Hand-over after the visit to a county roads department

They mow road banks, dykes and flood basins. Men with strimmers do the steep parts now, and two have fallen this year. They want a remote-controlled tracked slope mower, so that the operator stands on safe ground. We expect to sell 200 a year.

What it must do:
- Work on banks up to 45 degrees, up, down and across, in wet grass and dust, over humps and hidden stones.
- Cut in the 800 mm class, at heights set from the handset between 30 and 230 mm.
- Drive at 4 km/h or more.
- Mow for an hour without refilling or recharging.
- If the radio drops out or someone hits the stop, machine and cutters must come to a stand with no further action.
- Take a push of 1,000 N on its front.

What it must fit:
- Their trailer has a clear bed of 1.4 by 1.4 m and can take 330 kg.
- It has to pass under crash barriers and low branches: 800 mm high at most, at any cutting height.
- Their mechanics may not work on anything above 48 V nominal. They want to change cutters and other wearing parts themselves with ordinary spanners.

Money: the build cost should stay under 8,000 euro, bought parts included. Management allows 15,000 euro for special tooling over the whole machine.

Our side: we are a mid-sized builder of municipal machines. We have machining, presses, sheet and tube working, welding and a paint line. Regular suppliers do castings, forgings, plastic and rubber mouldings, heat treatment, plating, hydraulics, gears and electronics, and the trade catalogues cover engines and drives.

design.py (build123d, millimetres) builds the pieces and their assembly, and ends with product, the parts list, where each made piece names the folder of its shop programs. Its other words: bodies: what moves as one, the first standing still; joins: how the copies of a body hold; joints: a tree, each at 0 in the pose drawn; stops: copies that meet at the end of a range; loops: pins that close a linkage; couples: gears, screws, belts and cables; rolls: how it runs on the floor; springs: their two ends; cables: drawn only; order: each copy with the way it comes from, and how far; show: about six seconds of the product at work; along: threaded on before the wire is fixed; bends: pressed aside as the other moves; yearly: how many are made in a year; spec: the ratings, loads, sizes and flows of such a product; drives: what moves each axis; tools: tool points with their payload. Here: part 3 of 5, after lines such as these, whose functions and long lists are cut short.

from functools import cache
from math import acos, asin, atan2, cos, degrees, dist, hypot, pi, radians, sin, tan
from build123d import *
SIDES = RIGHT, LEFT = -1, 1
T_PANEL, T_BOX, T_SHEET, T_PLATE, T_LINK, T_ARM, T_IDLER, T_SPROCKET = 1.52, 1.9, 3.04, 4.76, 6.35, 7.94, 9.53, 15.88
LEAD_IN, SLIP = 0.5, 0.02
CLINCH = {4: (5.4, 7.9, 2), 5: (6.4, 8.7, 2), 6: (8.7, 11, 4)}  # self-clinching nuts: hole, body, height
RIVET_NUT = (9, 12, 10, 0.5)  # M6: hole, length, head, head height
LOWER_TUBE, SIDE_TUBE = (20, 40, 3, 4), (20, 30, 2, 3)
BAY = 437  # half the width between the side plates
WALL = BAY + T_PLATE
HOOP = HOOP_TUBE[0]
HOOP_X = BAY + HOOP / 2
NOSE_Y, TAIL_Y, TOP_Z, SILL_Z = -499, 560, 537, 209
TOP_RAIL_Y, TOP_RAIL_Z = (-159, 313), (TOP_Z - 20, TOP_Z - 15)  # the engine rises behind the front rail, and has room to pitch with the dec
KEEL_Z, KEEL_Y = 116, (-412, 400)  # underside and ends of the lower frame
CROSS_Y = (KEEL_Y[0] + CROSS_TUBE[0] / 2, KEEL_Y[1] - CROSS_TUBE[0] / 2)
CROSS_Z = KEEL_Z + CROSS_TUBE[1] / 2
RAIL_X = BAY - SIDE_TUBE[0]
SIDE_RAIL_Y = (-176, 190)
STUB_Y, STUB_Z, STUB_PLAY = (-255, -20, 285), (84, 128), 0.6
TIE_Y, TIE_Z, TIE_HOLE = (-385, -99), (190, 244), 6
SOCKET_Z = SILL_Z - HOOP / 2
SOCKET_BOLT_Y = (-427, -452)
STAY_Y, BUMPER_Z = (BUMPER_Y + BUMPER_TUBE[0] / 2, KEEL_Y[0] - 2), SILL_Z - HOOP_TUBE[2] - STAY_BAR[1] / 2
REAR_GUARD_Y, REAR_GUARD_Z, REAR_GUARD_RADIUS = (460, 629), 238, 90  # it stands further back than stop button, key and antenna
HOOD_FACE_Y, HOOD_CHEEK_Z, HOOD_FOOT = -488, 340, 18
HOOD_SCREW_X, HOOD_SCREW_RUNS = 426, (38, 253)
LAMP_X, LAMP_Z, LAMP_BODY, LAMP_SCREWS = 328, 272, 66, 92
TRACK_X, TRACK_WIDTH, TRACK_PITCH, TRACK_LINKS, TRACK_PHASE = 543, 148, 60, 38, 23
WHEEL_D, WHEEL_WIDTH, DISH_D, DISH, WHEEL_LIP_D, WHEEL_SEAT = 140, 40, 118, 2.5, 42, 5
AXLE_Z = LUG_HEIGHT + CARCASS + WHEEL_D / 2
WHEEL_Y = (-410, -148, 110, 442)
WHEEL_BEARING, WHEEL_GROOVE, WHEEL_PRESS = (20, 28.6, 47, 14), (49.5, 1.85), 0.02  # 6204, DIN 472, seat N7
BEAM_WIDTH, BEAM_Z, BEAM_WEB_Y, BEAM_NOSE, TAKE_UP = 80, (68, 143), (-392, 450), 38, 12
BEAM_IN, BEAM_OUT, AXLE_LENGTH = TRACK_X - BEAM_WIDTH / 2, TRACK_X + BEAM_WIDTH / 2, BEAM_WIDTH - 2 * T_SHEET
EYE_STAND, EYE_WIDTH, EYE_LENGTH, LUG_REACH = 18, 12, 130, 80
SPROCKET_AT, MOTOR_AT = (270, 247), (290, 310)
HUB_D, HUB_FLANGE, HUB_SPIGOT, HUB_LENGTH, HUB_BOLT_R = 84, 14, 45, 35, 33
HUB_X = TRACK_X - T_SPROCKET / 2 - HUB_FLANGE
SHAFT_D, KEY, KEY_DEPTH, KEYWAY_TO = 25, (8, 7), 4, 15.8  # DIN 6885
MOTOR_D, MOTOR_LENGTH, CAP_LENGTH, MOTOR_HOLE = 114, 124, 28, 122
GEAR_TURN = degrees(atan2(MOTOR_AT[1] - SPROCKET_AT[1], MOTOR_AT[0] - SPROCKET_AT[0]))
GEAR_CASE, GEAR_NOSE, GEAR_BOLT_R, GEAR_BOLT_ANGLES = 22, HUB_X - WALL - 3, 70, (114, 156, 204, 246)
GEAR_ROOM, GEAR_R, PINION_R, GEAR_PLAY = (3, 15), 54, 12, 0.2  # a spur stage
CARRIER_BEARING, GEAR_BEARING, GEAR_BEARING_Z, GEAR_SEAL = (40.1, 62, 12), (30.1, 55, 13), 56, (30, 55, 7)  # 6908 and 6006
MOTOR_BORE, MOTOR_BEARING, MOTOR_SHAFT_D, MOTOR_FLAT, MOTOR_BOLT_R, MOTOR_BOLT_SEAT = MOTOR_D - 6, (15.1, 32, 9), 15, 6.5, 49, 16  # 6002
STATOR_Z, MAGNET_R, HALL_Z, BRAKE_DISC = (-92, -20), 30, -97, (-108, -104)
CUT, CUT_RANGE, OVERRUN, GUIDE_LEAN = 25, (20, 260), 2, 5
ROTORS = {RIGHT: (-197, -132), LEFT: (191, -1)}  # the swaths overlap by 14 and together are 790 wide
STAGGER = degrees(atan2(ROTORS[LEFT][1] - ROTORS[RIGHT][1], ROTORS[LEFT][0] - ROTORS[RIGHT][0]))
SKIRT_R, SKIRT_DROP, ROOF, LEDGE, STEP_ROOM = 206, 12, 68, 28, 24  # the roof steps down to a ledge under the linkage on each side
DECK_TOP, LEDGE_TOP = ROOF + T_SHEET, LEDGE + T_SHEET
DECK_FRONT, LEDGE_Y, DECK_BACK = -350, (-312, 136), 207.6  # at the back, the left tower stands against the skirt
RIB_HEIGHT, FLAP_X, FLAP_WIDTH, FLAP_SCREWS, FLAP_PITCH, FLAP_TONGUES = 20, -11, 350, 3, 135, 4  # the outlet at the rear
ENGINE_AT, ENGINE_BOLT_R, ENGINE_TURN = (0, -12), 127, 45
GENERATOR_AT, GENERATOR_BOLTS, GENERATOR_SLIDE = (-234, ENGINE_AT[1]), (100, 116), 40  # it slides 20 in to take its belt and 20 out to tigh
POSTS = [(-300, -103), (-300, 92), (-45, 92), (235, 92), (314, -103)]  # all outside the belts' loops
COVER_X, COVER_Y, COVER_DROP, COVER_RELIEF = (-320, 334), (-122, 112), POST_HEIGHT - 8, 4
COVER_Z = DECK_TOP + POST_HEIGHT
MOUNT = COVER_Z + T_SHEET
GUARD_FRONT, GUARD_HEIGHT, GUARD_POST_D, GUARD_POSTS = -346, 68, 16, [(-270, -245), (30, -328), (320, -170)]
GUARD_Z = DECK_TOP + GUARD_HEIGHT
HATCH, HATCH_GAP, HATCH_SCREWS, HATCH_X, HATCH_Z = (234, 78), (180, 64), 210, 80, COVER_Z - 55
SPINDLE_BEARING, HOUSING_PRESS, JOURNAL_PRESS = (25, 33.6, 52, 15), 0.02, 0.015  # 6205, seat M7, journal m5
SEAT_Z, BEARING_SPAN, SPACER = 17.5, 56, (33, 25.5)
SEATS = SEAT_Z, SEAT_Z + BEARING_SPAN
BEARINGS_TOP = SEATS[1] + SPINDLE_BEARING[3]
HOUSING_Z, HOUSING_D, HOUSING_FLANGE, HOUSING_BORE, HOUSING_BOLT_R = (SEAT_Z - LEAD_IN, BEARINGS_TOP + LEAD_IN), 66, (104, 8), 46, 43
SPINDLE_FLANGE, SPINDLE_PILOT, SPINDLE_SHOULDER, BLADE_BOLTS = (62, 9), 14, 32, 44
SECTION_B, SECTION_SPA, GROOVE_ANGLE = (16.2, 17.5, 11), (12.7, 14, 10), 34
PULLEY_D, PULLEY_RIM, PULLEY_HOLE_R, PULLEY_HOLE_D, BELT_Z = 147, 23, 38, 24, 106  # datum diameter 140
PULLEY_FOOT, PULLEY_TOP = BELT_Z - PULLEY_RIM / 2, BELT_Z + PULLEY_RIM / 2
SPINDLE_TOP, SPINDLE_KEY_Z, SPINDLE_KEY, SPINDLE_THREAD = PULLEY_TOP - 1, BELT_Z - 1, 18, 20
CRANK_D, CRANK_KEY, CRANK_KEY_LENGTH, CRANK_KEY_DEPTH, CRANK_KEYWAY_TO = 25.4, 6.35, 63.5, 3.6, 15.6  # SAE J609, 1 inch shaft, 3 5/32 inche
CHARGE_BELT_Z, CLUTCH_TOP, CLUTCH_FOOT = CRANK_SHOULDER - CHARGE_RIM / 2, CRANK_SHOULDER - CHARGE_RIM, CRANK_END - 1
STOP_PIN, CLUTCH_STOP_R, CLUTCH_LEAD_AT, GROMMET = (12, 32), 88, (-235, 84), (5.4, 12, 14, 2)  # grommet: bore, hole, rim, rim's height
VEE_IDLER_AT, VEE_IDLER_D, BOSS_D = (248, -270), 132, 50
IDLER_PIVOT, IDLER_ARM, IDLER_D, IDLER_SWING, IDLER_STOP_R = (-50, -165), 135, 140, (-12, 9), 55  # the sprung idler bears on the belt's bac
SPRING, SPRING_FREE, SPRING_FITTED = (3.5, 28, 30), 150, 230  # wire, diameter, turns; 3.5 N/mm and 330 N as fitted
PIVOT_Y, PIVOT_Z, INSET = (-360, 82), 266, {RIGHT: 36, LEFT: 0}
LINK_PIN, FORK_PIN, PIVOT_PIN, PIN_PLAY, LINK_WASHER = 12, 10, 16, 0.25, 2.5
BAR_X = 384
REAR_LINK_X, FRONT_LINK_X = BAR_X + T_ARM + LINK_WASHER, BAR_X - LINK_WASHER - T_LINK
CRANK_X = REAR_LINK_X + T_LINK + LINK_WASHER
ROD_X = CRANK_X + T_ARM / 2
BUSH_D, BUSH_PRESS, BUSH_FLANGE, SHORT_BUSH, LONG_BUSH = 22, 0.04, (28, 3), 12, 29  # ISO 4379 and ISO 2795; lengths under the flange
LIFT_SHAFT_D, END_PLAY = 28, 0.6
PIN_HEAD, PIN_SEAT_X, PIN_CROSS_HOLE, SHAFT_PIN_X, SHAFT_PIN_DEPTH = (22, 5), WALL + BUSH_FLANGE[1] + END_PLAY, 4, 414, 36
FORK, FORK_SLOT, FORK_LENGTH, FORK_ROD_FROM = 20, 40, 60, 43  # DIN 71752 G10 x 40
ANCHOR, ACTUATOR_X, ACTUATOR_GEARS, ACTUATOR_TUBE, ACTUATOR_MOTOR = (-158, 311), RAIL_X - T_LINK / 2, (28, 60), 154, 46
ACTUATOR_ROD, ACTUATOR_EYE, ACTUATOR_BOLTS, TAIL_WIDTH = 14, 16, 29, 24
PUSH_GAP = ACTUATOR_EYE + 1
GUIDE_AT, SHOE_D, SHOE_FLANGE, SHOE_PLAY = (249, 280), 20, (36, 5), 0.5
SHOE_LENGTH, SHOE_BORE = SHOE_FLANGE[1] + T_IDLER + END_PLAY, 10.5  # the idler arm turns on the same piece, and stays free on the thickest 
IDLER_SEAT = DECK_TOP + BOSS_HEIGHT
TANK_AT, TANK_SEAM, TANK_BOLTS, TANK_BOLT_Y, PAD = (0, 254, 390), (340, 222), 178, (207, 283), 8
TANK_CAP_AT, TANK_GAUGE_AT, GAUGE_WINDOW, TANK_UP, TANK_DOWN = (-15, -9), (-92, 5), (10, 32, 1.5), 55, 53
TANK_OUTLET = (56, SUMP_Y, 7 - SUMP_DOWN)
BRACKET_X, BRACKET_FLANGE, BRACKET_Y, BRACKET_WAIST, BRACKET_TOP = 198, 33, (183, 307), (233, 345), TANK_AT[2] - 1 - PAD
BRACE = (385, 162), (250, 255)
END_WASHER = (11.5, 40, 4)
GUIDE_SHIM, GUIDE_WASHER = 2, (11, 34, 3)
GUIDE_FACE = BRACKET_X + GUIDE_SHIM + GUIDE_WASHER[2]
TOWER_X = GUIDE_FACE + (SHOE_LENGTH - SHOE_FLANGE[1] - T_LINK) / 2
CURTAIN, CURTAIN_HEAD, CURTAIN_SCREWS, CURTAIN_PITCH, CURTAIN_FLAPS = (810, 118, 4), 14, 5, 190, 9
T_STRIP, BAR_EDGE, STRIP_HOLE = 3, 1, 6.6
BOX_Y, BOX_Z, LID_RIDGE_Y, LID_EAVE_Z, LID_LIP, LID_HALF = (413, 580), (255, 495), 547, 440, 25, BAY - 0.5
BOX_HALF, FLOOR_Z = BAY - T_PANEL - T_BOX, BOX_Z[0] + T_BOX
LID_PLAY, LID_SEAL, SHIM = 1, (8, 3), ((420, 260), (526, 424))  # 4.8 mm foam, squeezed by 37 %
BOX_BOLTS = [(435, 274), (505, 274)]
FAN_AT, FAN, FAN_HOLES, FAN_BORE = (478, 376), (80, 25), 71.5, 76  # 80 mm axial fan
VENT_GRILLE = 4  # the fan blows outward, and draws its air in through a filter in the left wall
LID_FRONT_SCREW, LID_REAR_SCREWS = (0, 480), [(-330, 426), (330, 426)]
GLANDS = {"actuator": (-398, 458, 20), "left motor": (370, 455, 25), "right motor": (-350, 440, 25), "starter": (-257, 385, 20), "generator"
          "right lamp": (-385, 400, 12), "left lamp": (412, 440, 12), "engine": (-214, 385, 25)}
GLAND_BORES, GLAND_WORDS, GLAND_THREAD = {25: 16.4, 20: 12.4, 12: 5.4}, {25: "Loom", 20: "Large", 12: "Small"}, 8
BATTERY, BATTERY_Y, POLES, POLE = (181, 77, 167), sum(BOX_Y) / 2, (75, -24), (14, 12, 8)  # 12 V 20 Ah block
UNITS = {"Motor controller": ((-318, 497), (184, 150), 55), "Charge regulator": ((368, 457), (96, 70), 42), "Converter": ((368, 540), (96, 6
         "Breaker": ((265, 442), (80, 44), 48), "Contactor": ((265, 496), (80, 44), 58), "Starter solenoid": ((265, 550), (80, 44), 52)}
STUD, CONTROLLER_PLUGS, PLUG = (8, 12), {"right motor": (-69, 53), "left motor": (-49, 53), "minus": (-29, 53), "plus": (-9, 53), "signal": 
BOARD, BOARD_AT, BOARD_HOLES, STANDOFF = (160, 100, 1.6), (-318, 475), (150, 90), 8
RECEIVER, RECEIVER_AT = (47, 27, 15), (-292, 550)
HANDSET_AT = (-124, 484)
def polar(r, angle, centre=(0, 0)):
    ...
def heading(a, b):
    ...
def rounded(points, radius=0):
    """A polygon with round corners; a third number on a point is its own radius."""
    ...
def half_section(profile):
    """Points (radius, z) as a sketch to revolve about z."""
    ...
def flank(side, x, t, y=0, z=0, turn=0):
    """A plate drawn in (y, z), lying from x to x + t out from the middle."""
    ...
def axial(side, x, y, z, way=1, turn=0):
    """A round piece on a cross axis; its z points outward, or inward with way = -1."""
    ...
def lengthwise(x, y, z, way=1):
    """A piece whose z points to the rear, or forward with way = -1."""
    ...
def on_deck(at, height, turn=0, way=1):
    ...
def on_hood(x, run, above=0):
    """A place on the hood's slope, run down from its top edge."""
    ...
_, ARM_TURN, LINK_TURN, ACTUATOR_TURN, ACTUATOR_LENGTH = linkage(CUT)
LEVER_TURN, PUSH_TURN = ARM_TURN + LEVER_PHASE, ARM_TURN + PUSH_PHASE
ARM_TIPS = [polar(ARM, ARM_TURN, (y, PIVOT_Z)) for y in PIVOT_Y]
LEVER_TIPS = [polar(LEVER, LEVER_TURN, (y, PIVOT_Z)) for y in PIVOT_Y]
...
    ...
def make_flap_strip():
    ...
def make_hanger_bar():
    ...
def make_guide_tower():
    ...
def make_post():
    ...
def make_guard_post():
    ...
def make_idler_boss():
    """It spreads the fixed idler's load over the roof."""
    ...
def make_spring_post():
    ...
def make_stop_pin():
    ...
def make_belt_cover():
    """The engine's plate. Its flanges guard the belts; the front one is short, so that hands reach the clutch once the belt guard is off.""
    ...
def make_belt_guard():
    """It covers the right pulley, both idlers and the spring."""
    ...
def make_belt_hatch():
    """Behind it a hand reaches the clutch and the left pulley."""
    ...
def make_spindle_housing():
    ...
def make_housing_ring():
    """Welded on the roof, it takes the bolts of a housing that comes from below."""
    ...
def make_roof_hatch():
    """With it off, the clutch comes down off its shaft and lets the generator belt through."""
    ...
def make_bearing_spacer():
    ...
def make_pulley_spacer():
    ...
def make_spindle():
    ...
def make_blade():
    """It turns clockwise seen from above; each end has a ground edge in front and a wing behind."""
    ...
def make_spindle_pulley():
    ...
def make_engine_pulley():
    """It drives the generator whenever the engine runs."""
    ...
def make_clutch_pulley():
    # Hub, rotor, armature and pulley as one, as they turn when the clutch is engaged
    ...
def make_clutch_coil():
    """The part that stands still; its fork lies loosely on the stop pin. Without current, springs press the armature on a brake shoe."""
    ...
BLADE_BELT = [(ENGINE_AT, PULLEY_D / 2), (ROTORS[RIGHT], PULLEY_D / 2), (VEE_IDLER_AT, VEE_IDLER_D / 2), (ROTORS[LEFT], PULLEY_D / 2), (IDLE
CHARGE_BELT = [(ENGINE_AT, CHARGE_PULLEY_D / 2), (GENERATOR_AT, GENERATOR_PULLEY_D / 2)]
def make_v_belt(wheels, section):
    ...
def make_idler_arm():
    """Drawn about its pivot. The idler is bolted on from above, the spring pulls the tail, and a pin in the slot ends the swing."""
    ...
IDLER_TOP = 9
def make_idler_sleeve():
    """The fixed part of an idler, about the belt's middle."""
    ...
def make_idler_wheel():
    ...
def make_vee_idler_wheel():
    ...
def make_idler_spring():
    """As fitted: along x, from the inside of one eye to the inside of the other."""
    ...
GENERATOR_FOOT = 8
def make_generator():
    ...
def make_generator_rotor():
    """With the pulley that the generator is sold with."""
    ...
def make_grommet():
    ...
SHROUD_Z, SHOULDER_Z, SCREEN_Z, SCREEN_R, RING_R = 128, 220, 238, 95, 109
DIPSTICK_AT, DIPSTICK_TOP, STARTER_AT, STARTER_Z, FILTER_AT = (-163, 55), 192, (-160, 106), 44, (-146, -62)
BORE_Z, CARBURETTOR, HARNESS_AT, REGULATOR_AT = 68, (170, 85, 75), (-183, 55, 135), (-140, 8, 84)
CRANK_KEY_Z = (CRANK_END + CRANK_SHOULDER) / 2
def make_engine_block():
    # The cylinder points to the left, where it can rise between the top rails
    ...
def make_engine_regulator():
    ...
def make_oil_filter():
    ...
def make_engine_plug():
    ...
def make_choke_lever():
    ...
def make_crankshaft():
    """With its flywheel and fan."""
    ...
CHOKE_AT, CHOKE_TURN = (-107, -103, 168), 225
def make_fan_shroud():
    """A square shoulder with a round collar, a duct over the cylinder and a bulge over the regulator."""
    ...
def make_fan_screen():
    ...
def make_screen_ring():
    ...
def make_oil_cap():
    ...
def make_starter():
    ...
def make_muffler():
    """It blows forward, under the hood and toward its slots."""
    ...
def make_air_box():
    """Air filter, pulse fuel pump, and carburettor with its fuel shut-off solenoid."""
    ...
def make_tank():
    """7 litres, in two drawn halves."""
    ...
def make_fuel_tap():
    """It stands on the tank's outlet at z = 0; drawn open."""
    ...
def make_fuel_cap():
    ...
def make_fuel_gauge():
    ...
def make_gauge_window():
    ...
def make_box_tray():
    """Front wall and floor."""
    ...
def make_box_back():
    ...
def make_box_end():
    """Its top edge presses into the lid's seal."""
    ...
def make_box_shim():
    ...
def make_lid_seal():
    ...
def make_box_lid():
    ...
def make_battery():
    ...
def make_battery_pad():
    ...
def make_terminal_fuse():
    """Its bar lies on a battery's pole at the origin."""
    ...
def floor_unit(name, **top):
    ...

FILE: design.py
def make_motor_controller():
    (x, y), _, height = UNITS["Motor controller"]
    with BuildPart() as controller:
        add(floor_unit("Motor controller"))
        with Locations(*[(BOARD_AT[0] - x + a, BOARD_AT[1] - y + b, height) for a, b in BOARD_SCREWS]):
            Cylinder(3.5, STANDOFF, align=ABOVE)
            Cylinder(1.5, STANDOFF, align=ABOVE, mode=Mode.SUBTRACT)
        with Locations(*[(*at, height) for at in CONTROLLER_PLUGS.values()]):
            Box(*PLUG, align=ABOVE)
    return controller.part


def make_receiver():
    with BuildPart() as receiver:
        Box(*RECEIVER, align=ABOVE)
        with Locations((17, 0, RECEIVER[2])):
            Box(9, 22, 8, mode=Mode.SUBTRACT)
    return receiver.part


def panel_unit(head):
    """A 22 mm panel unit; its head stands on z = 0."""
    with BuildPart() as unit:
        revolve(half_section([(0, -42), (10, -42), (10, -16), (11, -16), (11, 0), *head]))
    return unit.part


def make_stop_button():
    return panel_unit([(15, 0), (15, 12), (9, 12), (9, 26), (20, 26), (20, 38, 4), (0, 42)])


def make_key_switch():
    with BuildPart() as switch:
        add(panel_unit([(15, 0), (13, 8), (0, 8)]))
        with BuildSketch(Plane.XZ):
            with Locations((0, 19)):
                RectangleRounded(20, 24, 6)
        extrude(amount=1.5, both=True)
    return switch.part


def make_voltmeter():
    return panel_unit([(15, 0), (15, 10, 2), (0, 10)])


def make_antenna():
    return panel_unit([(20, 0), (18, 14, 8), (0, 16)])


def make_fan():
    size, depth = FAN
    with BuildPart() as fan:
        with BuildSketch():
            RectangleRounded(size, size, 4)
            Circle(FAN_BORE / 2, mode=Mode.SUBTRACT)
            with GridLocations(FAN_HOLES, FAN_HOLES, 2, 2):
                Circle(2.2, mode=Mode.SUBTRACT)
        extrude(amount=depth)
        Cylinder(17, depth - 3, align=ABOVE)
        with PolarLocations(27, 4, 20):
            Box(24, 4, 3, align=ABOVE)
        with Locations((0, 0, 13)), PolarLocations(26, 7):
            Box(20, 19, 1.2, rotation=(40, 0, 0))
    return fan.part


def make_vent_grille():
    with BuildPart() as grille:
        with BuildSketch():
            RectangleRounded(FAN[0], FAN[0], 4)
            with GridLocations(FAN_HOLES, FAN_HOLES, 2, 2):
                Circle(2.2, mode=Mode.SUBTRACT)
            with GridLocations(0, 5, 1, 13):
                Rectangle(62, 2.5, mode=Mode.SUBTRACT)
        extrude(amount=VENT_GRILLE)
    return grille.part


@cache
def make_gland(size):
    """Its thread points to -z."""
    with BuildPart() as gland:
        with BuildSketch():
            RegularPolygon(size / 2 + 2, 6, major_radius=False)
        extrude(amount=4)
        revolve(half_section([(0, -GLAND_THREAD), (size / 2, -GLAND_THREAD), (size / 2, 6), (size / 2 + 2, 6), (size / 2 + 2, 22, 4), (0, 22)]))
        Hole(GLAND_BORES[size] / 2)
    return gland.part


@cache
def make_gland_nut(size):
    with BuildPart() as nut:
        with BuildSketch():
            RegularPolygon(size / 2 + 2.5, 6, major_radius=False)
        extrude(amount=5)
        Hole(size / 2)
    return nut.part


def make_cable_tie():
    """A loop through two holes of the side plate, with room inside for the leads."""
    span = TIE_Z[1] - TIE_Z[0] - TIE_HOLE + 2.6
    with BuildPart() as tie:
        with BuildSketch(Plane.XZ):
            with Locations((0, -T_PLATE / 2 - 4.5)):
                RectangleRounded(span + 2.4, T_PLATE + 11.4, 1.5)
                RectangleRounded(span, T_PLATE + 9, 0.3, mode=Mode.SUBTRACT)
        extrude(amount=1.8, both=True)
        with Locations((span / 2 - 4, 0, 0)):
            Box(8, 7, 6, align=ABOVE)
    return tie.part


def make_lamp():
    """Its flange lies on the hood at z = 0."""
    with BuildPart() as lamp:
        revolve(half_section([(0, -36), (LAMP_BODY / 2 - 10, -36), (LAMP_BODY / 2, -12), (LAMP_BODY / 2, 0), (40, 0), (40, 5), (33, 7), (32, 9), (22, 12), (10, 13.5), (0, 14)]))
        with BuildSketch():
            SlotCenterToCenter(LAMP_SCREWS, 14)
        extrude(amount=3)
        with GridLocations(LAMP_SCREWS, 0, 2, 1):
            Hole(2.25)
        for r, z in ((10, 13.5), (22, 12)):
            with Locations((0, 0, z)):
                Torus(r, 1.2, mode=Mode.SUBTRACT)
        with Locations((0, 0, 8)), PolarLocations(29, 12):
            Box(10, 1.5, 6, align=ABOVE, mode=Mode.SUBTRACT)
    return lamp.part


# Handset: it stands on z = 0
HANDSET, HANDSET_DECK, HANDLE_TOP = (182, 122), 82, 144


def make_handset():
    with BuildPart() as case:
        for z, length, width, r in ((0, 120, 100, 8), (22, 134, 112, 10)):
            with BuildSketch(Plane.XY.offset(z)):
                RectangleRounded(length, width, r)
        loft()
        for z, less in ((22, 8), (58, 0), (HANDSET_DECK, 0)):
            with BuildSketch(Plane.XY.offset(z)):
                RectangleRounded(HANDSET[0] - less, HANDSET[1] - less, 16)
        loft(ruled=True)
        with Locations((0, 0, HANDSET_DECK)):
            with Locations((0, 8)):
                Box(32, 44, 2, mode=Mode.SUBTRACT)
            with Locations((-54, 6), (54, 6)):
                Cylinder(26, 4, align=ABOVE)
                Cylinder(20, 12, mode=Mode.SUBTRACT)
                with Locations((0, 0, -6)):
                    Cone(9, 4, 22, align=ABOVE)
                with Locations((0, 0, 16)):
                    Cylinder(6, 28, align=ABOVE)
            with Locations((32, 42), (-68, -42), (34, -42), (52, -34), (72, -40), (-36, -40)):
                Cylinder(6, 4, align=ABOVE)
                Cone(1.8, 2.8, 20, align=ABOVE)
    return case.part

def make_handset_guard():
    with BuildPart() as guard:
        for mode, grow, past in ((Mode.ADD, 12, 0), (Mode.SUBTRACT, 0, 1)):
            for z, flare in ((58 - past, (0, 0)), (HANDSET_DECK + 6, (0, 0)), (HANDLE_TOP - 20, (52, 14)), (HANDLE_TOP + past, (56, 16))):
                thick = 10 * (past and z > HANDSET_DECK + 6)
                with BuildSketch(Plane.XY.offset(z)):
                    RectangleRounded(HANDSET[0] + grow + flare[0] - thick, HANDSET[1] + grow + flare[1] - thick, 16 + grow / 2 + flare[1])
            loft(ruled=True, mode=mode)
        with BuildSketch(Plane.XY.offset(72)):
            Rectangle(2 * HANDSET[0], 2 * HANDSET[1])
            RectangleRounded(HANDSET[0] + 10, HANDSET[1] + 10, 21, mode=Mode.SUBTRACT)
        extrude(amount=1.5, mode=Mode.SUBTRACT)
        flank_line = [(56, HANDSET_DECK + 18, 10), (80, HANDLE_TOP + 0.5, 24), (112, HANDLE_TOP + 0.5), (112, HANDLE_TOP + 5)]
        dip = flank_line + [(-x, *rest) for x, *rest in flank_line[::-1]]
        extrude(Plane.XZ * rounded(dip), HANDSET[1], both=True, mode=Mode.SUBTRACT)
        for s in SIDES:
            window = [(s * 80, HANDSET_DECK + 3, 6), (s * 140, HANDSET_DECK + 3), (s * 140, HANDLE_TOP - 18), (s * 90, HANDLE_TOP - 18, 10)]
            extrude(Plane.XZ * rounded(window), HANDSET[1], both=True, mode=Mode.SUBTRACT)
    return guard.part


def make_handset_button():
    with BuildPart() as button:
        revolve(half_section([(0, 0), (10, 0), (10, 14), (16, 14), (16, 28, 5), (0, 30)]))
    return button.part


# Standard parts
HEX = {4: (7, 2.8, 3.2, 5), 6: (10, 4, 5.2, 7), 8: (13, 5.3, 6.8, 9.2), 10: (16, 6.4, 8.4, 11.4), 11.11: (15.9, 7.1)}  # across flats, head, nut, lock nut
PAN = {3: (5.6, 2.4), 4: (8, 3.1), 5: (9.5, 3.7)}
WASHERS = {6: (6.4, 12, 1.6), 8: (8.4, 16, 1.6), 10: (10.5, 20, 2), 12: (13, 24, LINK_WASHER)}
AXLE_WASHER, BUMPER_WASHER = (10.5, 30, 2.5), (8.4, 20, 1.5)
EYE_SPACER, LOCK_WASHER, LINK_CLIP = (10.5, 22, EYE_STAND - EYE_WIDTH / 2), (8.7, 13.5, 2.5), 2.5
# Clevis pins: diameter, length, head, the cross hole's distance from the tip; all but the fork's own are ISO 2341 B
PINS = {"Fork": (FORK_PIN, 26, (14, 2), 4.5), "Push": (FORK_PIN, 35, (18, 4), 4.5), "Anchor": (FORK_PIN, 50, (18, 4), 4.5), "Link": (LINK_PIN, 26, (20, 4), 5.5)}
CLIP_AT = {name: length - tip for name, (_, length, _, tip) in PINS.items()}
LINK_GRIP, PUSH_GRIP = T_LINK + LINK_WASHER + T_ARM + END_PLAY, PUSH_GAP + 2 * T_PLATE
PUSH_HEAD_X = ACTUATOR_X + PUSH_GRIP / 2 + END_PLAY


@cache
def make_bolt(d, length):
    with BuildPart() as bolt:
        with BuildSketch():
            RegularPolygon(HEX[d][0] / 2, 6, major_radius=False)
        extrude(amount=HEX[d][1])
        Cylinder(d / 2, length, align=BELOW)
    return bolt.part


@cache
def make_screw(d, length):
    head, height = PAN[d]
    with BuildPart() as screw:
        revolve(half_section([(0, -length), (d / 2, -length), (d / 2, 0), (head / 2, 0), (head / 2, height, height / 2), (0, height)]))
        with Locations((0, 0, height)), PolarLocations(0, 2, angular_range=180):
            Box(d, d / 5, height, mode=Mode.SUBTRACT)
    return screw.part


@cache
def make_nut(d, locking=False):
    with BuildPart() as nut:
        with BuildSketch():
            RegularPolygon(HEX[d][0] / 2, 6, major_radius=False)
        extrude(amount=HEX[d][2])
        if locking:
            Cylinder(0.46 * HEX[d][0], HEX[d][3], align=ABOVE)
        Hole(d / 2)
    return nut.part


@cache
def make_socket_screw(d, length):
    with BuildPart() as screw:
        Cylinder(0.85 * d, d, align=ABOVE)
        Cylinder(d / 2, length, align=BELOW)
        with BuildSketch(Plane.XY.offset(d)):
            RegularPolygon(0.4 * d, 6, major_radius=False)
        extrude(amount=-d / 2, mode=Mode.SUBTRACT)
    return screw.part


@cache
def make_ring(bore, d, height, broken=None):
    """broken: the diameter whose two edges are chamfered."""
    with BuildPart() as ring:
        Cylinder(d / 2, height, align=ABOVE)
        if bore:
            Hole(bore / 2)
        if broken:
            chamfer([edge for edge in ring.edges().filter_by(GeomType.CIRCLE) if abs(2 * edge.radius - broken) < 0.01], LEAD_IN)
    return ring.part


@cache
def make_key(width, height, length):
    with BuildPart() as key:
        with BuildSketch():
            SlotOverall(length, width)
        extrude(amount=height)
    return key.part


@cache
def make_circlip(groove):
    with BuildPart() as clip:
        Cylinder(groove[0] / 2, groove[1] - 0.1, align=ABOVE)
        Hole(groove[0] / 2 - 4)
        Box(groove[0], 9, 6, align=(Align.MIN, Align.CENTER, Align.CENTER), mode=Mode.SUBTRACT)
    return clip.part


@cache
def make_bush(length):
    with BuildPart() as bush:
        Cylinder(BUSH_FLANGE[0] / 2, BUSH_FLANGE[1], align=ABOVE)
        Cylinder((BUSH_D + BUSH_PRESS) / 2, length, align=BELOW)
        Hole(PIVOT_PIN / 2)
    return bush.part


@cache
def make_clevis_pin(name):
    d, length, head, _ = PINS[name]
    return headed_pin(d, length, CLIP_AT[name], 3.2, head)


def make_spring_pin():
    """ISO 8752; 4.4 across before it is driven in."""
    with BuildPart() as pin:
        Cylinder(PIN_CROSS_HOLE / 2 + 0.01, LIFT_SHAFT_D)
        Hole(PIN_CROSS_HOLE / 2 - 0.8)
        Box(PIN_CROSS_HOLE, 0.3, LIFT_SHAFT_D, align=(Align.MIN, Align.CENTER, Align.CENTER), mode=Mode.SUBTRACT)
    return pin.part


@cache
def make_r_clip(pin, wire, reach=2.4):
    """Its straight leg lies along x through the pin; the loop is toward +x."""
    hug, loop = (pin + wire) / 2 + 0.02, 0.55 * pin
    with BuildPart() as clip:
        with BuildLine() as path:
            Line((-1.1 * pin, 0), (reach * pin, 0))
            JernArc((reach * pin, 0), (1, 0), loop, 180)
            Spline((reach * pin, 2 * loop), (1.2 * pin, 1.5 * wire), (0, hug), (-pin, 1.8 * wire), tangents=[(-1, 0), (-1, 0), (-1, 0), (-1, -0.1)])
        with BuildSketch(Plane.YZ.offset(-1.1 * pin)):
            Circle(wire / 2)
        sweep(path=path.wire())
    return clip.part


def make_eye_bolt():
    """DIN 444 M10, drawn about its eye."""
    with BuildPart() as bolt:
        Cylinder(10, EYE_WIDTH)
        with BuildSketch(Plane.YZ):
            Circle(5)
        extrude(amount=EYE_LENGTH)
        Hole(5.1)
    return bolt.part


@cache
def make_clinch_nut(size):
    hole, body, height = CLINCH[size]
    with BuildPart() as nut:
        Cylinder(body / 2, height, align=ABOVE)
        Cylinder(hole / 2, 0.9, align=BELOW)
        Hole(size / 2)
    return nut.part


def make_rivet_nut():
    # Without the bulge that the setting tool raises behind the wall
    hole, length, head, height = RIVET_NUT
    with BuildPart() as nut:
        Cylinder(head / 2, height, align=ABOVE)
        Cylinder(hole / 2 + 0.01, length, align=BELOW)
        Hole(3)
    return nut.part


def on_beam(side, face, out, y):
    """A place on an axle, so far out from the beam's outer (1) or inner (-1) cheek."""
    return axial(side, TRACK_X + face * (BEAM_WIDTH / 2 + out), y, AXLE_Z, face)


WHEELS, WHEEL_X = [(s, y) for s in SIDES for y in WHEEL_Y], TRACK_X - WHEEL_WIDTH / 2
ROLLER_ENDS = [(s, face, y) for s in SIDES for y in WHEEL_Y[1:-1] for face in (-1, 1)]
# Each idler has an adjuster on both cheeks, so that its axle stays square
IDLER_ENDS = [(s, face, y, way) for s in SIDES for y, way in ((WHEEL_Y[0], 1), (WHEEL_Y[-1], -1)) for face in (-1, 1)]
EYE_X = {face: TRACK_X + face * (BEAM_WIDTH / 2 + EYE_STAND) for face in (-1, 1)}
ADJUSTER_LUGS = [(s * EYE_X[face], y + way * LUG_REACH - T_LINK / 2, 90 - 90 * s * face) for s, face, y, way in IDLER_ENDS]
# Drop links, front then rear on each side: side, pivot, inner face of the link
LINKS = [(s, k, x - INSET[s]) for s in SIDES for k, x in enumerate((FRONT_LINK_X, REAR_LINK_X))]
# Their round holes and directions: a front link stands over the ledge, so its slot is at the top and it rises with the deck
LINK_SEATS = [(*HANGERS[0], LINK_TURN + 180), (*ARM_TIPS[1], LINK_TURN)]
# Their pins, upper then lower: side, the link's free face, the way from there to the pin's head, place, the clip's direction
LINK_PINS = [pin for s, k, x in LINKS for pin in ((s, x, 1, ARM_TIPS[k], LINK_TURN), (s, x + k * T_LINK, 1 - 2 * k, HANGERS[k], LINK_TURN + 180))]
FORKS = [(s, ROD_X - INSET[s], tip, 180 * k) for s in SIDES for k, tip in enumerate(LEVER_TIPS)]
BLADE_TURN = {RIGHT: STAGGER, LEFT: STAGGER + 90}
IDLERS, SPRING_BOLTS = (IDLER_AT, VEE_IDLER_AT), (IDLER_TAIL, SPRING_POST)
SPRING_Z = IDLER_SEAT + HEX[8][2] + SPRING[0] / 2
TANK_MOUNTS = [(TANK_AT[0] + s * TANK_BOLTS, y) for s in SIDES for y in TANK_BOLT_Y]
BATTERIES = [(s * BATTERY[0] / 2, BATTERY_Y + k * BATTERY[1] / 2, 90 + 90 * k) for k in SIDES for s in SIDES]
PUSH_CLIP_TURN, ANCHOR_CLIP_TURN, SHOE_X = PUSH_TURN + 90, 40, GUIDE_FACE + SHOE_LENGTH
# The poles of the first block's plus and of the whole pack's plus, and the way that each fuse points
FUSES = [(BATTERY[0] / 2 + k * POLES[0], BATTERY_Y - k * (BATTERY[1] / 2 - POLES[1]), FLOOR_Z + BATTERY[2] + POLE[2], 90 + 90 * k) for k in SIDES]
SHUNT_AT = (FUSES[1][0], FUSES[0][1], FUSES[0][2], 180)  # on the pack's minus
GLAND_PLACES = {wanted: [(x, z) for x, z, size in GLANDS.values() if size == wanted] for wanted in GLAND_BORES}

if __name__ == "__main__":
    hoop, side_plate, top_rail, lower_rail, side_rail, cross_member = make_hoop(), make_side_plate(), make_top_rail(), make_lower_rail(), make_side_rail(), make_cross_member()
    stub, adjuster_lug, socket, stay, tab, rivet_nut = make_beam_stub(), make_adjuster_lug(), make_bumper_socket(), make_bumper_stay(), make_hood_tab(), make_rivet_nut()
    wheel, axle, spacer, eye_bolt, track, sprocket, hub = make_wheel(), make_axle(), make_axle_spacer(), make_eye_bolt(), make_track(), make_sprocket(), make_sprocket_hub()
    gear_case, output_shaft, pinion, can, rotor, motor_cap = make_gear_case(), make_output_shaft(), make_pinion(), make_motor_can(), make_motor_rotor(), make_motor_cap()
    stator, hall_board = motor_ring(2 * MAGNET_R + 1, *STATOR_Z), motor_ring(2 * MAGNET_R - 10, HALL_Z, HALL_Z + BOARD[2])
    gearboxes, motors = ([axial(s, WALL, *at, turn=GEAR_TURN) for s in SIDES] for at in (SPROCKET_AT, MOTOR_AT))
    lift_arm, tie_lever, push_lever, bell_crank, shaft_pin = make_lift_arm(), make_tie_lever(), make_push_lever(), make_bell_crank(), make_shaft_pin()
    link, fork, tie_rod, shoe, bar, tower, post = make_drop_link(), make_fork(), make_tie_rod(), make_guide_shoe(), make_hanger_bar(), make_guide_tower(), make_post()
    housing, spindle, blade, pulley, bearing_spacer, pulley_spacer = make_spindle_housing(), make_spindle(), make_blade(), make_spindle_pulley(), make_bearing_spacer(), make_pulley_spacer()
    gear_wheel, planet, plug, guard_post, stop_pin, idler_sleeve = make_gear_wheel(), make_planet(), make_bumper_plug(), make_guard_post(), make_stop_pin(), make_idler_sleeve()
    shim, lid_seal, flap = make_box_shim(), make_lid_seal(), lengthwise(FLAP_X, DECK_BACK, CUT + FLAP_Z) * Rot(0, 0, 180)
    horns = [Plane((*end, BUMPER_Z), x_dir=(*polar(1, heading(root, end) + 90), 0), z_dir=(*polar(1, heading(root, end)), 0)).location for end, root in (BUMPER_LINE[:2], BUMPER_LINE[:1:-1])]
    curtain, strip, box_end, battery, pad, clinch_nut, tie, lamp = make_curtain(), make_curtain_strip(), make_box_end(), make_battery(), make_battery_pad(), make_clinch_nut(5), make_cable_tie(), make_lamp()
    fuse, spring_pin, hatch = make_terminal_fuse(), make_spring_pin(), lengthwise(HATCH_X, COVER_Y[1], CUT + HATCH_Z)
    washer = {d: make_ring(*size) for d, size in WASHERS.items()}
    end_washer, small_clip, link_clip = make_ring(*END_WASHER), make_r_clip(FORK_PIN, LINK_CLIP), make_r_clip(LINK_PIN, LINK_CLIP)
    (wheel_inner, wheel_outer), (spindle_inner, spindle_outer) = (
        (make_ring(bore, race, width, bore), make_ring(race + 0.1, d, width, d)) for bore, race, d, width in (WHEEL_BEARING, SPINDLE_BEARING))
    wheel_seats = [axial(s, WHEEL_X + WHEEL_SEAT + k * WHEEL_BEARING[3], y, AXLE_Z) for s, y in WHEELS for k in (0, 1)]
    spindle_seats = [on_deck(ROTORS[s], z) for s in SIDES for z in SEATS]
    hubs = [axial(s, HUB_X, *SPROCKET_AT, turn=TOOTH_TURN) for s in SIDES]
    rotors = [on_deck(ROTORS[s], 0, BLADE_TURN[s]) for s in SIDES]
    curtains = [lengthwise(0, KEEL_Y[0], CROSS_Z, -1), lengthwise(0, KEEL_Y[1], CROSS_Z) * Rot(0, 0, 180)]
    lamps = [lengthwise(s * LAMP_X, HOOD_FACE_Y, LAMP_Z, -1) for s in SIDES]
    engine, crank, tank = on_deck(ENGINE_AT, MOUNT), on_deck(ENGINE_AT, 0), Pos(*TANK_AT)
    actuator, handset = flank(RIGHT, ACTUATOR_X, 0, *ANCHOR, ACTUATOR_TURN), Pos(*HANDSET_AT, BOX_Z[1] + T_PANEL)
    key_seat, flip, w6, w8, w10 = Pos(SHAFT_D / 2 - KEY_DEPTH, 0, 0) * Rot(0, 90, 0), Rot(180, 0, 0), WASHERS[6][2], WASHERS[8][2], WASHERS[10][2]
    assembly = Compound(children=[
        *[flank(s, BAY, T_PLATE) * side_plate for s in SIDES],  # Side plate
        *[flank(s, HOOP_X, 0) * hoop for s in SIDES],  # Hoop
        *[flank(LEFT, -BAY, 0, y, z) * top_rail for y, z in zip(TOP_RAIL_Y, TOP_RAIL_Z)],  # Top rail
        flank(LEFT, -BAY, 0, NOSE_Y + HOOP / 2, SOCKET_Z) * make_nose_rail(),  # Nose rail-1
        *[lengthwise(s * (BAY + RAIL_X) / 2, KEEL_Y[0], CROSS_Z) * lower_rail for s in SIDES],  # Lower rail
        *[lengthwise(s * (BAY + RAIL_X) / 2, SIDE_RAIL_Y[0], PIVOT_Z) * side_rail for s in SIDES],  # Side rail
        *[flank(LEFT, -RAIL_X, 0, y, CROSS_Z, turn) * cross_member for y, turn in zip(CROSS_Y, (180, 0))],  # Cross member
        *[Location((0, y, 0), 90 - 90 * s) * lengthwise(WALL, T_ARM / 2, 0, -1) * stub for s in SIDES for y in STUB_Y],  # Beam stub
        Pos(-TRACK_X, 0, 0) * make_right_track_beam(),  # Right track beam-1
        Pos(TRACK_X, 0, 0) * make_left_track_beam(),  # Left track beam-1
        *[lengthwise(x, y, AXLE_Z) * Rot(0, 0, turn) * adjuster_lug for x, y, turn in ADJUSTER_LUGS],  # Adjuster lug
        *[lengthwise(s * HOOP_X, NOSE_Y, SOCKET_Z) * socket for s in SIDES],  # Bumper socket
        *[on_hood(s * HOOD_SCREW_X, run, -T_PANEL - T_LINK) * Rot(0, 0, 90 - 90 * s) * tab for s in SIDES for run in HOOD_SCREW_RUNS],  # Hood tab
        flank(RIGHT, RAIL_X - T_LINK, T_LINK, *ANCHOR) * make_actuator_lug(),  # Actuator lug-1
        flank(LEFT, -BRACKET_X, 0) * make_right_tank_bracket(),  # Right tank bracket-1
        flank(LEFT, BRACKET_X, 0) * make_left_tank_bracket(),  # Left tank bracket-1
        Pos(0, *BRACE[0]) * Rot(heading(*BRACE), 0, 0) * make_tank_brace(),  # Tank brace-1
        Pos(0, 0, BUMPER_Z) * make_bumper(),  # Bumper-1
        *[place * plug for place in horns],  # Bumper plug
        Pos(0, 0, REAR_GUARD_Z) * make_rear_guard(),  # Rear guard-1
        *[lengthwise(s * HOOP_X, STAY_Y[0], BUMPER_Z) * stay for s in SIDES],  # Bumper stay
        *[Pos(s * HOOP_X, y, SILL_Z) * make_ring(*BUMPER_WASHER) for s in SIDES for y in SOCKET_BOLT_Y],  # Bumper washer
        *[Pos(s * HOOP_X, y, SILL_Z + BUMPER_WASHER[2]) * make_bolt(8, 20) for s in SIDES for y in SOCKET_BOLT_Y],  # Bumper bolt
        Location() * make_hood(),  # Hood-1
        *[on_hood(s * HOOD_SCREW_X, run) * washer[6] for s in SIDES for run in HOOD_SCREW_RUNS],  # Hood washer
        *[on_hood(s * HOOD_SCREW_X, run, w6) * make_bolt(6, 10) for s in SIDES for run in HOOD_SCREW_RUNS],  # Hood bolt
        *[place * lamp for place in lamps],  # Headlamp
        *[place * Pos(k * LAMP_SCREWS / 2, 0, 3) * make_screw(4, 12) for place in lamps for k in SIDES],  # Lamp screw
        *[place * Pos(k * LAMP_SCREWS / 2, 0, -T_PANEL) * flip * make_nut(4, True) for place in lamps for k in SIDES],  # Lamp nut
        *[place * Pos(x, 0, 0) * rivet_nut for place in curtains for x in CURTAIN_X],  # Rivet nut
        *[place * curtain for place in curtains],  # Curtain
        *[place * Pos(0, 0, CURTAIN[2]) * strip for place in curtains],  # Curtain strip
        *[place * Pos(x, 0, CURTAIN[2] + T_STRIP) * make_bolt(6, 16) for place in curtains for x in CURTAIN_X],  # Curtain bolt
        *[axial(s, WALL, y, sum(TIE_Z) / 2, turn=90) * tie for s in SIDES for y in TIE_Y],  # Cable tie

        *[axial(s, WHEEL_X, y, AXLE_Z) * wheel for s, y in WHEELS],  # Wheel
        *[place * wheel_outer for place in wheel_seats],  # Wheel bearing outer
        *[place * wheel_inner for place in wheel_seats],  # Wheel bearing inner
        *[place * Pos(0, 0, WHEEL_BEARING[3]) * make_circlip(WHEEL_GROOVE) for place in wheel_seats[1::2]],  # Wheel circlip
        *[axial(s, BEAM_IN + T_SHEET, y, AXLE_Z) * axle for s, y in WHEELS],  # Axle
        *[place * Pos(0, 0, WHEEL_BEARING[3]) * spacer for place in wheel_seats[1::2]],  # Axle spacer
        *[on_beam(s, face, 0, y) * make_ring(*AXLE_WASHER) for s, face, y in ROLLER_ENDS],  # Axle washer
        *[on_beam(s, face, AXLE_WASHER[2], y) * make_bolt(10, 25) for s, face, y in ROLLER_ENDS],  # Axle bolt
        *[on_beam(s, face, 0, y) * make_ring(*EYE_SPACER) for s, face, y, _ in IDLER_ENDS],  # Adjuster spacer
        *[flank(s, EYE_X[face], 0, y, AXLE_Z, 90 - 90 * way) * eye_bolt for s, face, y, way in IDLER_ENDS],  # Adjuster
        *[lengthwise(x, y + T_LINK * (way > 0), AXLE_Z, way) * washer[10] for x, y, _ in ADJUSTER_LUGS for way in (-1, 1)],  # Adjuster washer
        *[lengthwise(x, y + T_LINK * (way > 0) + way * w10, AXLE_Z, way) * make_nut(10) for x, y, _ in ADJUSTER_LUGS for way in (-1, 1)],  # Adjuster nut
        *[on_beam(s, face, EYE_STAND + EYE_WIDTH / 2, y) * make_bolt(10, 45) for s, face, y, _ in IDLER_ENDS],  # Adjuster bolt
        *[flank(s, TRACK_X, 0) * track for s in SIDES],  # Track
        *[place * gear_case for place in gearboxes],  # Gear case
        *[axial(s, WALL, *SPROCKET_AT, turn=TOOTH_TURN) * output_shaft for s in SIDES],  # Output shaft
        *[place * pinion for place in motors],  # Pinion
        *[place * gear_wheel for place in gearboxes],  # Gear wheel
        *[axial(s, WALL, *SPROCKET_AT, turn=TOOTH_TURN) * Pos(*at) * planet for s in SIDES for at in PLANETS],  # Planet
        *[place * Pos(0, 0, GEAR_ROOM[1]) * make_ring(*CARRIER_BEARING) for place in gearboxes],  # Carrier bearing
        *[place * Pos(0, 0, GEAR_BEARING_Z) * make_ring(*GEAR_BEARING) for place in gearboxes],  # Output bearing
        *[place * Pos(0, 0, GEAR_NOSE - GEAR_SEAL[2]) * make_output_seal() for place in gearboxes],  # Output seal
        *[place * can for place in motors],  # Motor can
        *[place * stator for place in motors],  # Motor stator
        *[place * rotor for place in motors],  # Motor rotor
        *[place * hall_board for place in motors],  # Hall board
        *[place * Pos(0, 0, -MOTOR_LENGTH) * make_ring(34, 88, MOTOR_LENGTH + BRAKE_DISC[0] - 0.2) for place in motors],  # Brake magnet
        *[place * Pos(0, 0, -z - MOTOR_BEARING[2]) * make_ring(*MOTOR_BEARING) for place in motors for z in (0, MOTOR_LENGTH)],  # Motor bearing
        *[place * Pos(0, 0, -MOTOR_LENGTH) * flip * motor_cap for place in motors],  # Motor cap
        *[place * Pos(*at, -MOTOR_LENGTH - MOTOR_BOLT_SEAT) * flip * make_socket_screw(5, 150) for place in motors for at in MOTOR_BOLTS],  # Motor bolt
        *[axial(s, BAY, *at, -1) * washer[8] for s in SIDES for at in GEAR_BOLTS],  # Gearbox washer
        *[axial(s, BAY - w8, *at, -1) * make_bolt(8, 20) for s in SIDES for at in GEAR_BOLTS],  # Gearbox bolt
        *[place * Pos(0, 0, HUB_LENGTH / 2) * key_seat * make_key(*KEY, 28) for place in hubs],  # Sprocket key
        *[place * hub for place in hubs],  # Sprocket hub
        *[place * Pos(0, 0, HUB_FLANGE) * sprocket for place in hubs],  # Sprocket
        *[place * Pos(*at, HUB_FLANGE + T_SPROCKET) * make_bolt(8, 30) for place in hubs for at in HUB_BOLTS],  # Sprocket bolt
        *[place * Pos(0, 0, HUB_LENGTH) * end_washer for place in hubs],  # Hub washer
        *[place * Pos(0, 0, HUB_LENGTH + END_WASHER[2]) * make_bolt(10, 25) for place in hubs],  # Hub bolt

        *[axial(s, WALL, PIVOT_Y[0], PIVOT_Z) * make_bush(SHORT_BUSH) for s in SIDES],  # Shaft bush
        *[axial(s, WALL, PIVOT_Y[1], PIVOT_Z) * make_bush(LONG_BUSH) for s in SIDES],  # Crank bush
        flank(LEFT, 0, 0, PIVOT_Y[0], PIVOT_Z, ARM_TURN) * make_lift_shaft(),  # Lift shaft-1
        *[flank(s, BAR_X - INSET[s], T_ARM, PIVOT_Y[0], PIVOT_Z, ARM_TURN) * lift_arm for s in SIDES],  # Lift arm
        *[flank(s, CRANK_X - INSET[s], T_ARM, PIVOT_Y[0], PIVOT_Z, LEVER_TURN) * tie_lever for s in SIDES],  # Tie lever
        *[flank(RIGHT, ACTUATOR_X + x, T_PLATE, PIVOT_Y[0], PIVOT_Z, PUSH_TURN) * push_lever for x in (-PUSH_GRIP / 2, PUSH_GAP / 2)],  # Push lever
        *[axial(s, PIN_SEAT_X, PIVOT_Y[0], PIVOT_Z, turn=ARM_TURN) * shaft_pin for s in SIDES],  # Shaft pin
        *[flank(s, SHAFT_PIN_X, 0, PIVOT_Y[0], PIVOT_Z, ARM_TURN) * Rot(0, 90, 0) * spring_pin for s in SIDES],  # Spring pin
        *[flank(s, CRANK_X - INSET[s], T_ARM, PIVOT_Y[1], PIVOT_Z, ARM_TURN) * bell_crank for s in SIDES],  # Bell crank
        axial(RIGHT, CRANK_X - INSET[RIGHT], PIVOT_Y[1], PIVOT_Z) * make_right_crank_hub(),  # Right crank hub-1
        axial(LEFT, CRANK_X, PIVOT_Y[1], PIVOT_Z) * make_left_crank_hub(),  # Left crank hub-1
        axial(RIGHT, PIN_SEAT_X, PIVOT_Y[1], PIVOT_Z, turn=ARM_TURN) * make_right_crank_pin(),  # Right crank pin-1
        axial(LEFT, PIN_SEAT_X, PIVOT_Y[1], PIVOT_Z, turn=ARM_TURN) * make_left_crank_pin(),  # Left crank pin-1
        *[flank(s, PIN_SEAT_X - CRANK_PINS[s][1], 0, PIVOT_Y[1], PIVOT_Z, ARM_TURN) * make_r_clip(PIVOT_PIN, PIVOT_CLIP) for s in SIDES],  # Crank clip
        *[flank(s, x, 0, *tip, turn) * fork for s, x, tip, turn in FORKS],  # Fork
        *[lengthwise(s * (ROD_X - INSET[s]), LEVER_TIPS[0][0] + FORK_ROD_FROM, LEVER_TIPS[0][1]) * tie_rod for s in SIDES],  # Tie rod
        *[flank(s, x, 0, *tip, turn) * Pos(FORK_LENGTH, 0, 0) * Rot(0, 90, 0) * make_nut(10) for s, x, tip, turn in FORKS],  # Fork nut
        *[axial(s, x - FORK / 2, *tip, -1, turn) * make_clevis_pin("Fork") for s, x, tip, turn in FORKS],  # Fork pin
        *[flank(s, x - FORK / 2 + CLIP_AT["Fork"], 0, *tip, turn) * small_clip for s, x, tip, turn in FORKS],  # Small clip
        *[flank(s, x, T_LINK, *LINK_SEATS[k]) * link for s, k, x in LINKS],  # Drop link
        *[axial(s, x + way * T_LINK, *at, way) * washer[12] for s, x, way, at, _ in LINK_PINS],  # Link washer
        *[axial(s, x + way * LINK_GRIP, *at, way, turn) * make_clevis_pin("Link") for s, x, way, at, turn in LINK_PINS],  # Link pin
        *[flank(s, x + way * (LINK_GRIP - CLIP_AT["Link"]), 0, *at, turn) * link_clip for s, x, way, at, turn in LINK_PINS],  # Link clip
        actuator * make_actuator_body(),  # Actuator body-1
        actuator * Pos(ACTUATOR_GEARS[1], -ACTUATOR_MOTOR, 0) * Rot(0, 90, 0) * make_actuator_motor(),  # Actuator motor-1
        actuator * Pos(ACTUATOR_LENGTH, 0, 0) * make_actuator_rod(),  # Actuator rod-1

        axial(RIGHT, ACTUATOR_X - TAIL_WIDTH / 2, *ANCHOR, -1, ANCHOR_CLIP_TURN) * make_clevis_pin("Anchor"),  # Anchor pin-1
        *[axial(RIGHT, WALL + k * w10, *ANCHOR) * washer[10] for k in (0, 1)],  # Anchor washer
        flank(RIGHT, ACTUATOR_X - TAIL_WIDTH / 2 + CLIP_AT["Anchor"], 0, *ANCHOR, ANCHOR_CLIP_TURN) * make_r_clip(FORK_PIN, LINK_CLIP, 3.6),  # Anchor clip-1
        axial(RIGHT, PUSH_HEAD_X, *PUSH_EYE, turn=PUSH_CLIP_TURN) * make_clevis_pin("Push"),  # Push pin-1
        axial(RIGHT, ACTUATOR_X - PUSH_GRIP / 2, *PUSH_EYE, -1) * washer[10],  # Push washer-1
        flank(RIGHT, PUSH_HEAD_X - CLIP_AT["Push"], 0, *PUSH_EYE, PUSH_CLIP_TURN) * small_clip,  # Small clip-5
        *[axial(s, SHOE_X, *GUIDE_AT, -1) * shoe for s in SIDES],  # Guide shoe
        *[axial(s, BRACKET_X, *GUIDE_AT) * washer[10] for s in SIDES],  # Guide shim
        *[axial(s, BRACKET_X + GUIDE_SHIM, *GUIDE_AT) * make_ring(*GUIDE_WASHER) for s in SIDES],  # Guide washer
        *[axial(s, SHOE_X, *GUIDE_AT) * make_bolt(10, 40) for s in SIDES],  # Guide bolt
        *[axial(s, BRACKET_X - T_PLATE, *GUIDE_AT, -1) * make_nut(10, True) for s in SIDES],  # Guide nut

        on_deck((0, 0), 0) * make_deck_top(),  # Deck top-1
        on_deck(ROTORS[LEFT], 0, STAGGER) * make_deck_skirt(),  # Deck skirt-1
        on_deck(ROTORS[RIGHT], 0, STAGGER + 180) * make_outlet_skirt(),  # Outlet skirt-1
        lengthwise(0, DECK_BACK, CUT, -1) * make_deck_rib(),  # Deck rib-1
        flank(LEFT, -OUTLET_X, 0, DECK_BRACE_END[1], CUT + ROOF - SIDE_TUBE[0] / 2, 90) * make_deck_brace(),  # Deck brace-1
        flap * make_outlet_flap(),  # Outlet flap-1
        flap * Pos(0, 0, CURTAIN[2]) * make_flap_strip(),  # Flap strip-1
        *[lengthwise(x, DECK_BACK + CURTAIN[2] + T_STRIP, CUT + FLAP_Z) * make_bolt(6, 16) for x in FLAP_SCREW_X],  # Flap bolt
        *[flank(s, BAR_X - INSET[s], T_ARM, 0, CUT) * bar for s in SIDES],  # Hanger bar
        *[flank(s, TOWER_X, T_LINK, 0, CUT) * tower for s in SIDES],  # Guide tower
        *[on_deck(at, COVER_Z, way=-1) * post for at in POSTS],  # Post
        on_deck((0, 0), COVER_Z) * make_belt_cover(),  # Belt cover-1
        on_deck(CLUTCH_STOP, COVER_Z, way=-1) * stop_pin,  # Stop pin-1
        on_deck(IDLER_STOP, DECK_TOP) * stop_pin,  # Stop pin-2
        on_deck(CLUTCH_LEAD_AT, COVER_Z) * make_grommet(),  # Grommet-1
        *[hatch * Pos(k * HATCH_SCREWS / 2, 0, -T_SHEET) * flip * clinch_nut for k in SIDES],  # Cover nut
        *[on_deck(at, COVER_Z, way=-1) * make_clinch_nut(6) for at in GENERATOR_SCREWS],  # Generator nut
        hatch * make_belt_hatch(),  # Belt hatch-1
        *[hatch * Pos(k * HATCH_SCREWS / 2, 0, T_PANEL) * make_screw(5, 8) for k in SIDES],  # Cover screw
        *[on_deck(at, ROOF, way=-1) * make_bolt(8, 16) for at in POSTS],  # Cover bolt
        *[on_deck(at, DECK_TOP) * guard_post for at in GUARD_POSTS],  # Guard post
        on_deck((0, 0), GUARD_Z) * make_belt_guard(),  # Belt guard-1
        *[on_deck(at, GUARD_Z + T_PANEL) * make_bolt(6, 12) for at in GUARD_POSTS],  # Guard bolt
        *[on_deck(ROTORS[s], 0) * housing for s in SIDES],  # Spindle housing
        *[on_deck(ROTORS[s], DECK_TOP) * make_housing_ring() for s in SIDES],  # Housing ring
        *[on_deck(ROTORS[s], ROOF - HOUSING_FLANGE[1]) * Pos(*at) * flip * make_bolt(8, 20) for s in SIDES for at in HOUSING_BOLTS],  # Housing bolt
        *[on_deck(at, DECK_TOP) * make_clinch_nut(6) for at in ROOF_HATCH_BOLTS],  # Hatch nut
        on_deck(ENGINE_AT, ROOF - T_SHEET) * make_roof_hatch(),  # Roof hatch-1
        *[on_deck(at, ROOF - T_SHEET, way=-1) * make_bolt(6, 12) for at in ROOF_HATCH_BOLTS],  # Hatch bolt
        *[place * spindle_outer for place in spindle_seats],  # Spindle bearing outer
        *[place * spindle_inner for place in spindle_seats],  # Spindle bearing inner
        *[place * Pos(0, 0, SEAT_Z + SPINDLE_BEARING[3]) * bearing_spacer for place in rotors],  # Bearing spacer
        *[place * Pos(0, 0, BEARINGS_TOP) * pulley_spacer for place in rotors],  # Pulley spacer
        *[place * spindle for place in rotors],  # Spindle
        *[place * Pos(0, 0, SPINDLE_KEY_Z) * key_seat * make_key(*KEY, SPINDLE_KEY) for place in rotors],  # Spindle key
        *[place * pulley for place in rotors],  # Spindle pulley
        *[place * Pos(0, 0, PULLEY_TOP) * end_washer for place in rotors],  # Pulley washer
        *[place * Pos(0, 0, PULLEY_TOP + END_WASHER[2]) * make_bolt(10, 20) for place in rotors],  # Pulley bolt
        *[place * blade for place in rotors],  # Blade
        *[place * Pos(k * BLADE_BOLTS / 2, 0, 0) * flip * make_ring(*LOCK_WASHER) for place in rotors for k in SIDES],  # Blade washer
        *[place * Pos(k * BLADE_BOLTS / 2, 0, -LOCK_WASHER[2]) * flip * make_bolt(8, 16) for place in rotors for k in SIDES],  # Blade bolt
        engine * make_engine_block(),  # Engine block-1
        engine * make_crankshaft(),  # Crankshaft-1
        engine * make_fan_shroud(),  # Fan shroud-1
        engine * Pos(0, 0, SCREEN_Z) * make_screen_ring(),  # Screen ring-1
        engine * Pos(0, 0, SCREEN_Z) * make_fan_screen(),  # Fan screen-1
        engine * Pos(*DIPSTICK_AT, DIPSTICK_TOP) * make_oil_cap(),  # Oil cap-1
        engine * Pos(*STARTER_AT, STARTER_Z) * make_starter(),  # Starter-1
        engine * make_muffler(),  # Muffler-1
        engine * make_air_box(),  # Air box-1
        engine * Pos(*REGULATOR_AT) * make_engine_regulator(),  # Engine regulator-1
        engine * Pos(*FILTER_AT, 36) * make_oil_filter(),  # Oil filter-1
        engine * Pos(HARNESS_AT[0], HARNESS_AT[1] + 6, HARNESS_AT[2] - 13) * flip * make_engine_plug(),  # Engine plug-1
        engine * Location(CHOKE_AT, CHOKE_TURN) * make_choke_lever(),  # Choke lever-1
        *[on_deck(at, COVER_Z, way=-1) * make_bolt(10, 20) for at in ENGINE_BOLTS],  # Engine bolt
        crank * Pos(CRANK_D / 2 - CRANK_KEY_DEPTH, 0, CRANK_KEY_Z) * Rot(0, 90, 0) * make_key(CRANK_KEY, CRANK_KEY, CRANK_KEY_LENGTH),  # Crank key-1
        crank * make_engine_pulley(),  # Engine pulley-1
        crank * make_clutch_pulley(),  # Clutch pulley-1
        on_deck(ENGINE_AT, 0, heading(ENGINE_AT, CLUTCH_STOP)) * make_clutch_coil(),  # Clutch coil-1
        on_deck(ENGINE_AT, CLUTCH_FOOT, way=-1) * end_washer,  # Pulley washer-3
        on_deck(ENGINE_AT, CLUTCH_FOOT - END_WASHER[2], way=-1) * make_bolt(11.11, 25.4),  # Crank bolt-1
        on_deck(GENERATOR_AT, MOUNT) * make_generator(),  # Generator-1
        on_deck(GENERATOR_AT, MOUNT) * make_generator_rotor(),  # Generator rotor-1
        *[on_deck(at, MOUNT + GENERATOR_FOOT) * washer[6] for at in GENERATOR_SCREWS],  # Generator washer
        *[on_deck(at, MOUNT + GENERATOR_FOOT + w6) * make_bolt(6, 20) for at in GENERATOR_SCREWS],  # Generator bolt
        on_deck(IDLER_PIVOT, DECK_TOP) * shoe,  # Idler bush-1
        on_deck(IDLER_PIVOT, IDLER_SEAT - T_IDLER) * make_idler_arm(),  # Idler arm-1
        on_deck(IDLER_PIVOT, ROOF, way=-1) * make_bolt(10, 35),  # Pivot bolt-1
        on_deck(IDLER_PIVOT, DECK_TOP + SHOE_LENGTH) * end_washer,  # Idler washer-1
        on_deck(IDLER_PIVOT, DECK_TOP + SHOE_LENGTH + END_WASHER[2]) * make_nut(10, True),  # Idler nut-1
        on_deck(VEE_IDLER_AT, DECK_TOP) * make_idler_boss(),  # Idler boss-1
        on_deck(IDLER_AT, BELT_Z) * idler_sleeve,  # Idler sleeve-1
        on_deck(IDLER_AT, BELT_Z) * make_idler_wheel(),  # Idler wheel-1
        on_deck(VEE_IDLER_AT, BELT_Z) * idler_sleeve,  # Vee idler sleeve-1
        on_deck(VEE_IDLER_AT, BELT_Z) * make_vee_idler_wheel(),  # Vee idler wheel-1
        *[on_deck(at, BELT_Z + IDLER_TOP) * make_bolt(10, 40) for at in IDLERS],  # Idler bolt
        on_deck(SPRING_POST, DECK_TOP) * make_spring_post(),  # Spring post-1
        *[on_deck(at, IDLER_SEAT) * make_nut(8) for at in SPRING_BOLTS],  # Spring nut
        *[on_deck(at, IDLER_SEAT - T_IDLER + 25) * make_bolt(8, 25) for at in SPRING_BOLTS],  # Spring bolt
        on_deck(polar(4, 180, SPRING_POST), SPRING_Z) * make_idler_spring(),  # Idler spring-1
        on_deck((0, 0), BELT_Z) * make_v_belt(BLADE_BELT, SECTION_B),  # Blade belt-1
        on_deck((0, 0), CHARGE_BELT_Z) * make_v_belt(CHARGE_BELT, SECTION_SPA),  # Generator belt-1
        tank * make_tank(),  # Fuel tank-1
        tank * Pos(*TANK_CAP_AT, TANK_UP + 5) * make_fuel_cap(),  # Fuel cap-1
        tank * Pos(*TANK_GAUGE_AT, TANK_UP - 3) * make_fuel_gauge(),  # Fuel gauge-1
        tank * Pos(*TANK_GAUGE_AT, TANK_UP + 5) * make_gauge_window(),  # Gauge window-1
        tank * axial(LEFT, *TANK_OUTLET, turn=90) * make_fuel_tap(),  # Fuel tap-1
        *[Pos(*at, BRACKET_TOP) * make_ring(6.5, 20, PAD) for at in TANK_MOUNTS],  # Tank pad
        *[Pos(*at, TANK_AT[2] + 1) * washer[6] for at in TANK_MOUNTS],  # Tank washer
        *[Pos(*at, BRACKET_TOP - T_PLATE) * flip * make_bolt(6, 25) for at in TANK_MOUNTS],  # Tank bolt
        *[Pos(*at, TANK_AT[2] + 1 + w6) * make_nut(6, True) for at in TANK_MOUNTS],  # Tank nut

        Location() * make_box_tray(),  # Box tray-1
        Plane.XZ.offset(-BOX_Y[1]).location * make_box_back(),  # Box back-1
        *[flank(s, BOX_HALF, T_BOX) * box_end for s in SIDES],  # Box end
        Location() * make_box_lid(),  # Box lid-1
        *[Pos(s * (LID_HALF - LID_SEAL[0] / 2), 0, 0) * lid_seal for s in SIDES],  # Lid seal
        *[flank(s, BAY - T_PANEL, T_PANEL) * shim for s in SIDES],  # Box shim
        *[axial(s, WALL, *at) * make_bolt(8, 20) for s in SIDES for at in BOX_BOLTS],  # Box bolt
        *[axial(s, BOX_HALF, *at, -1) * make_nut(8, True) for s in SIDES for at in BOX_BOLTS],  # Box nut
        lengthwise(LID_FRONT_SCREW[0], BOX_Y[0] + T_BOX, LID_FRONT_SCREW[1]) * clinch_nut,  # Clinch nut-1
        *[lengthwise(x, BOX_Y[1] - T_BOX, z, -1) * clinch_nut for x, z in LID_REAR_SCREWS],  # Clinch nut
        *[Pos(*at, BOX_Z[0]) * flip * clinch_nut for at in STRAP_SCREWS],  # Clinch nut
        *[Pos(*at, BOX_Z[0]) * flip * make_clinch_nut(4) for at in UNIT_SCREWS],  # Unit nut
        *[lengthwise(x, BOX_Y[0], z, -1) * make_clinch_nut(4) for x, z in EQUALISER_SCREWS],  # Unit nut
        lengthwise(LID_FRONT_SCREW[0], BOX_Y[0], LID_FRONT_SCREW[1], -1) * make_ring(5.3, 15, LID_PLAY),  # Lid washer-1
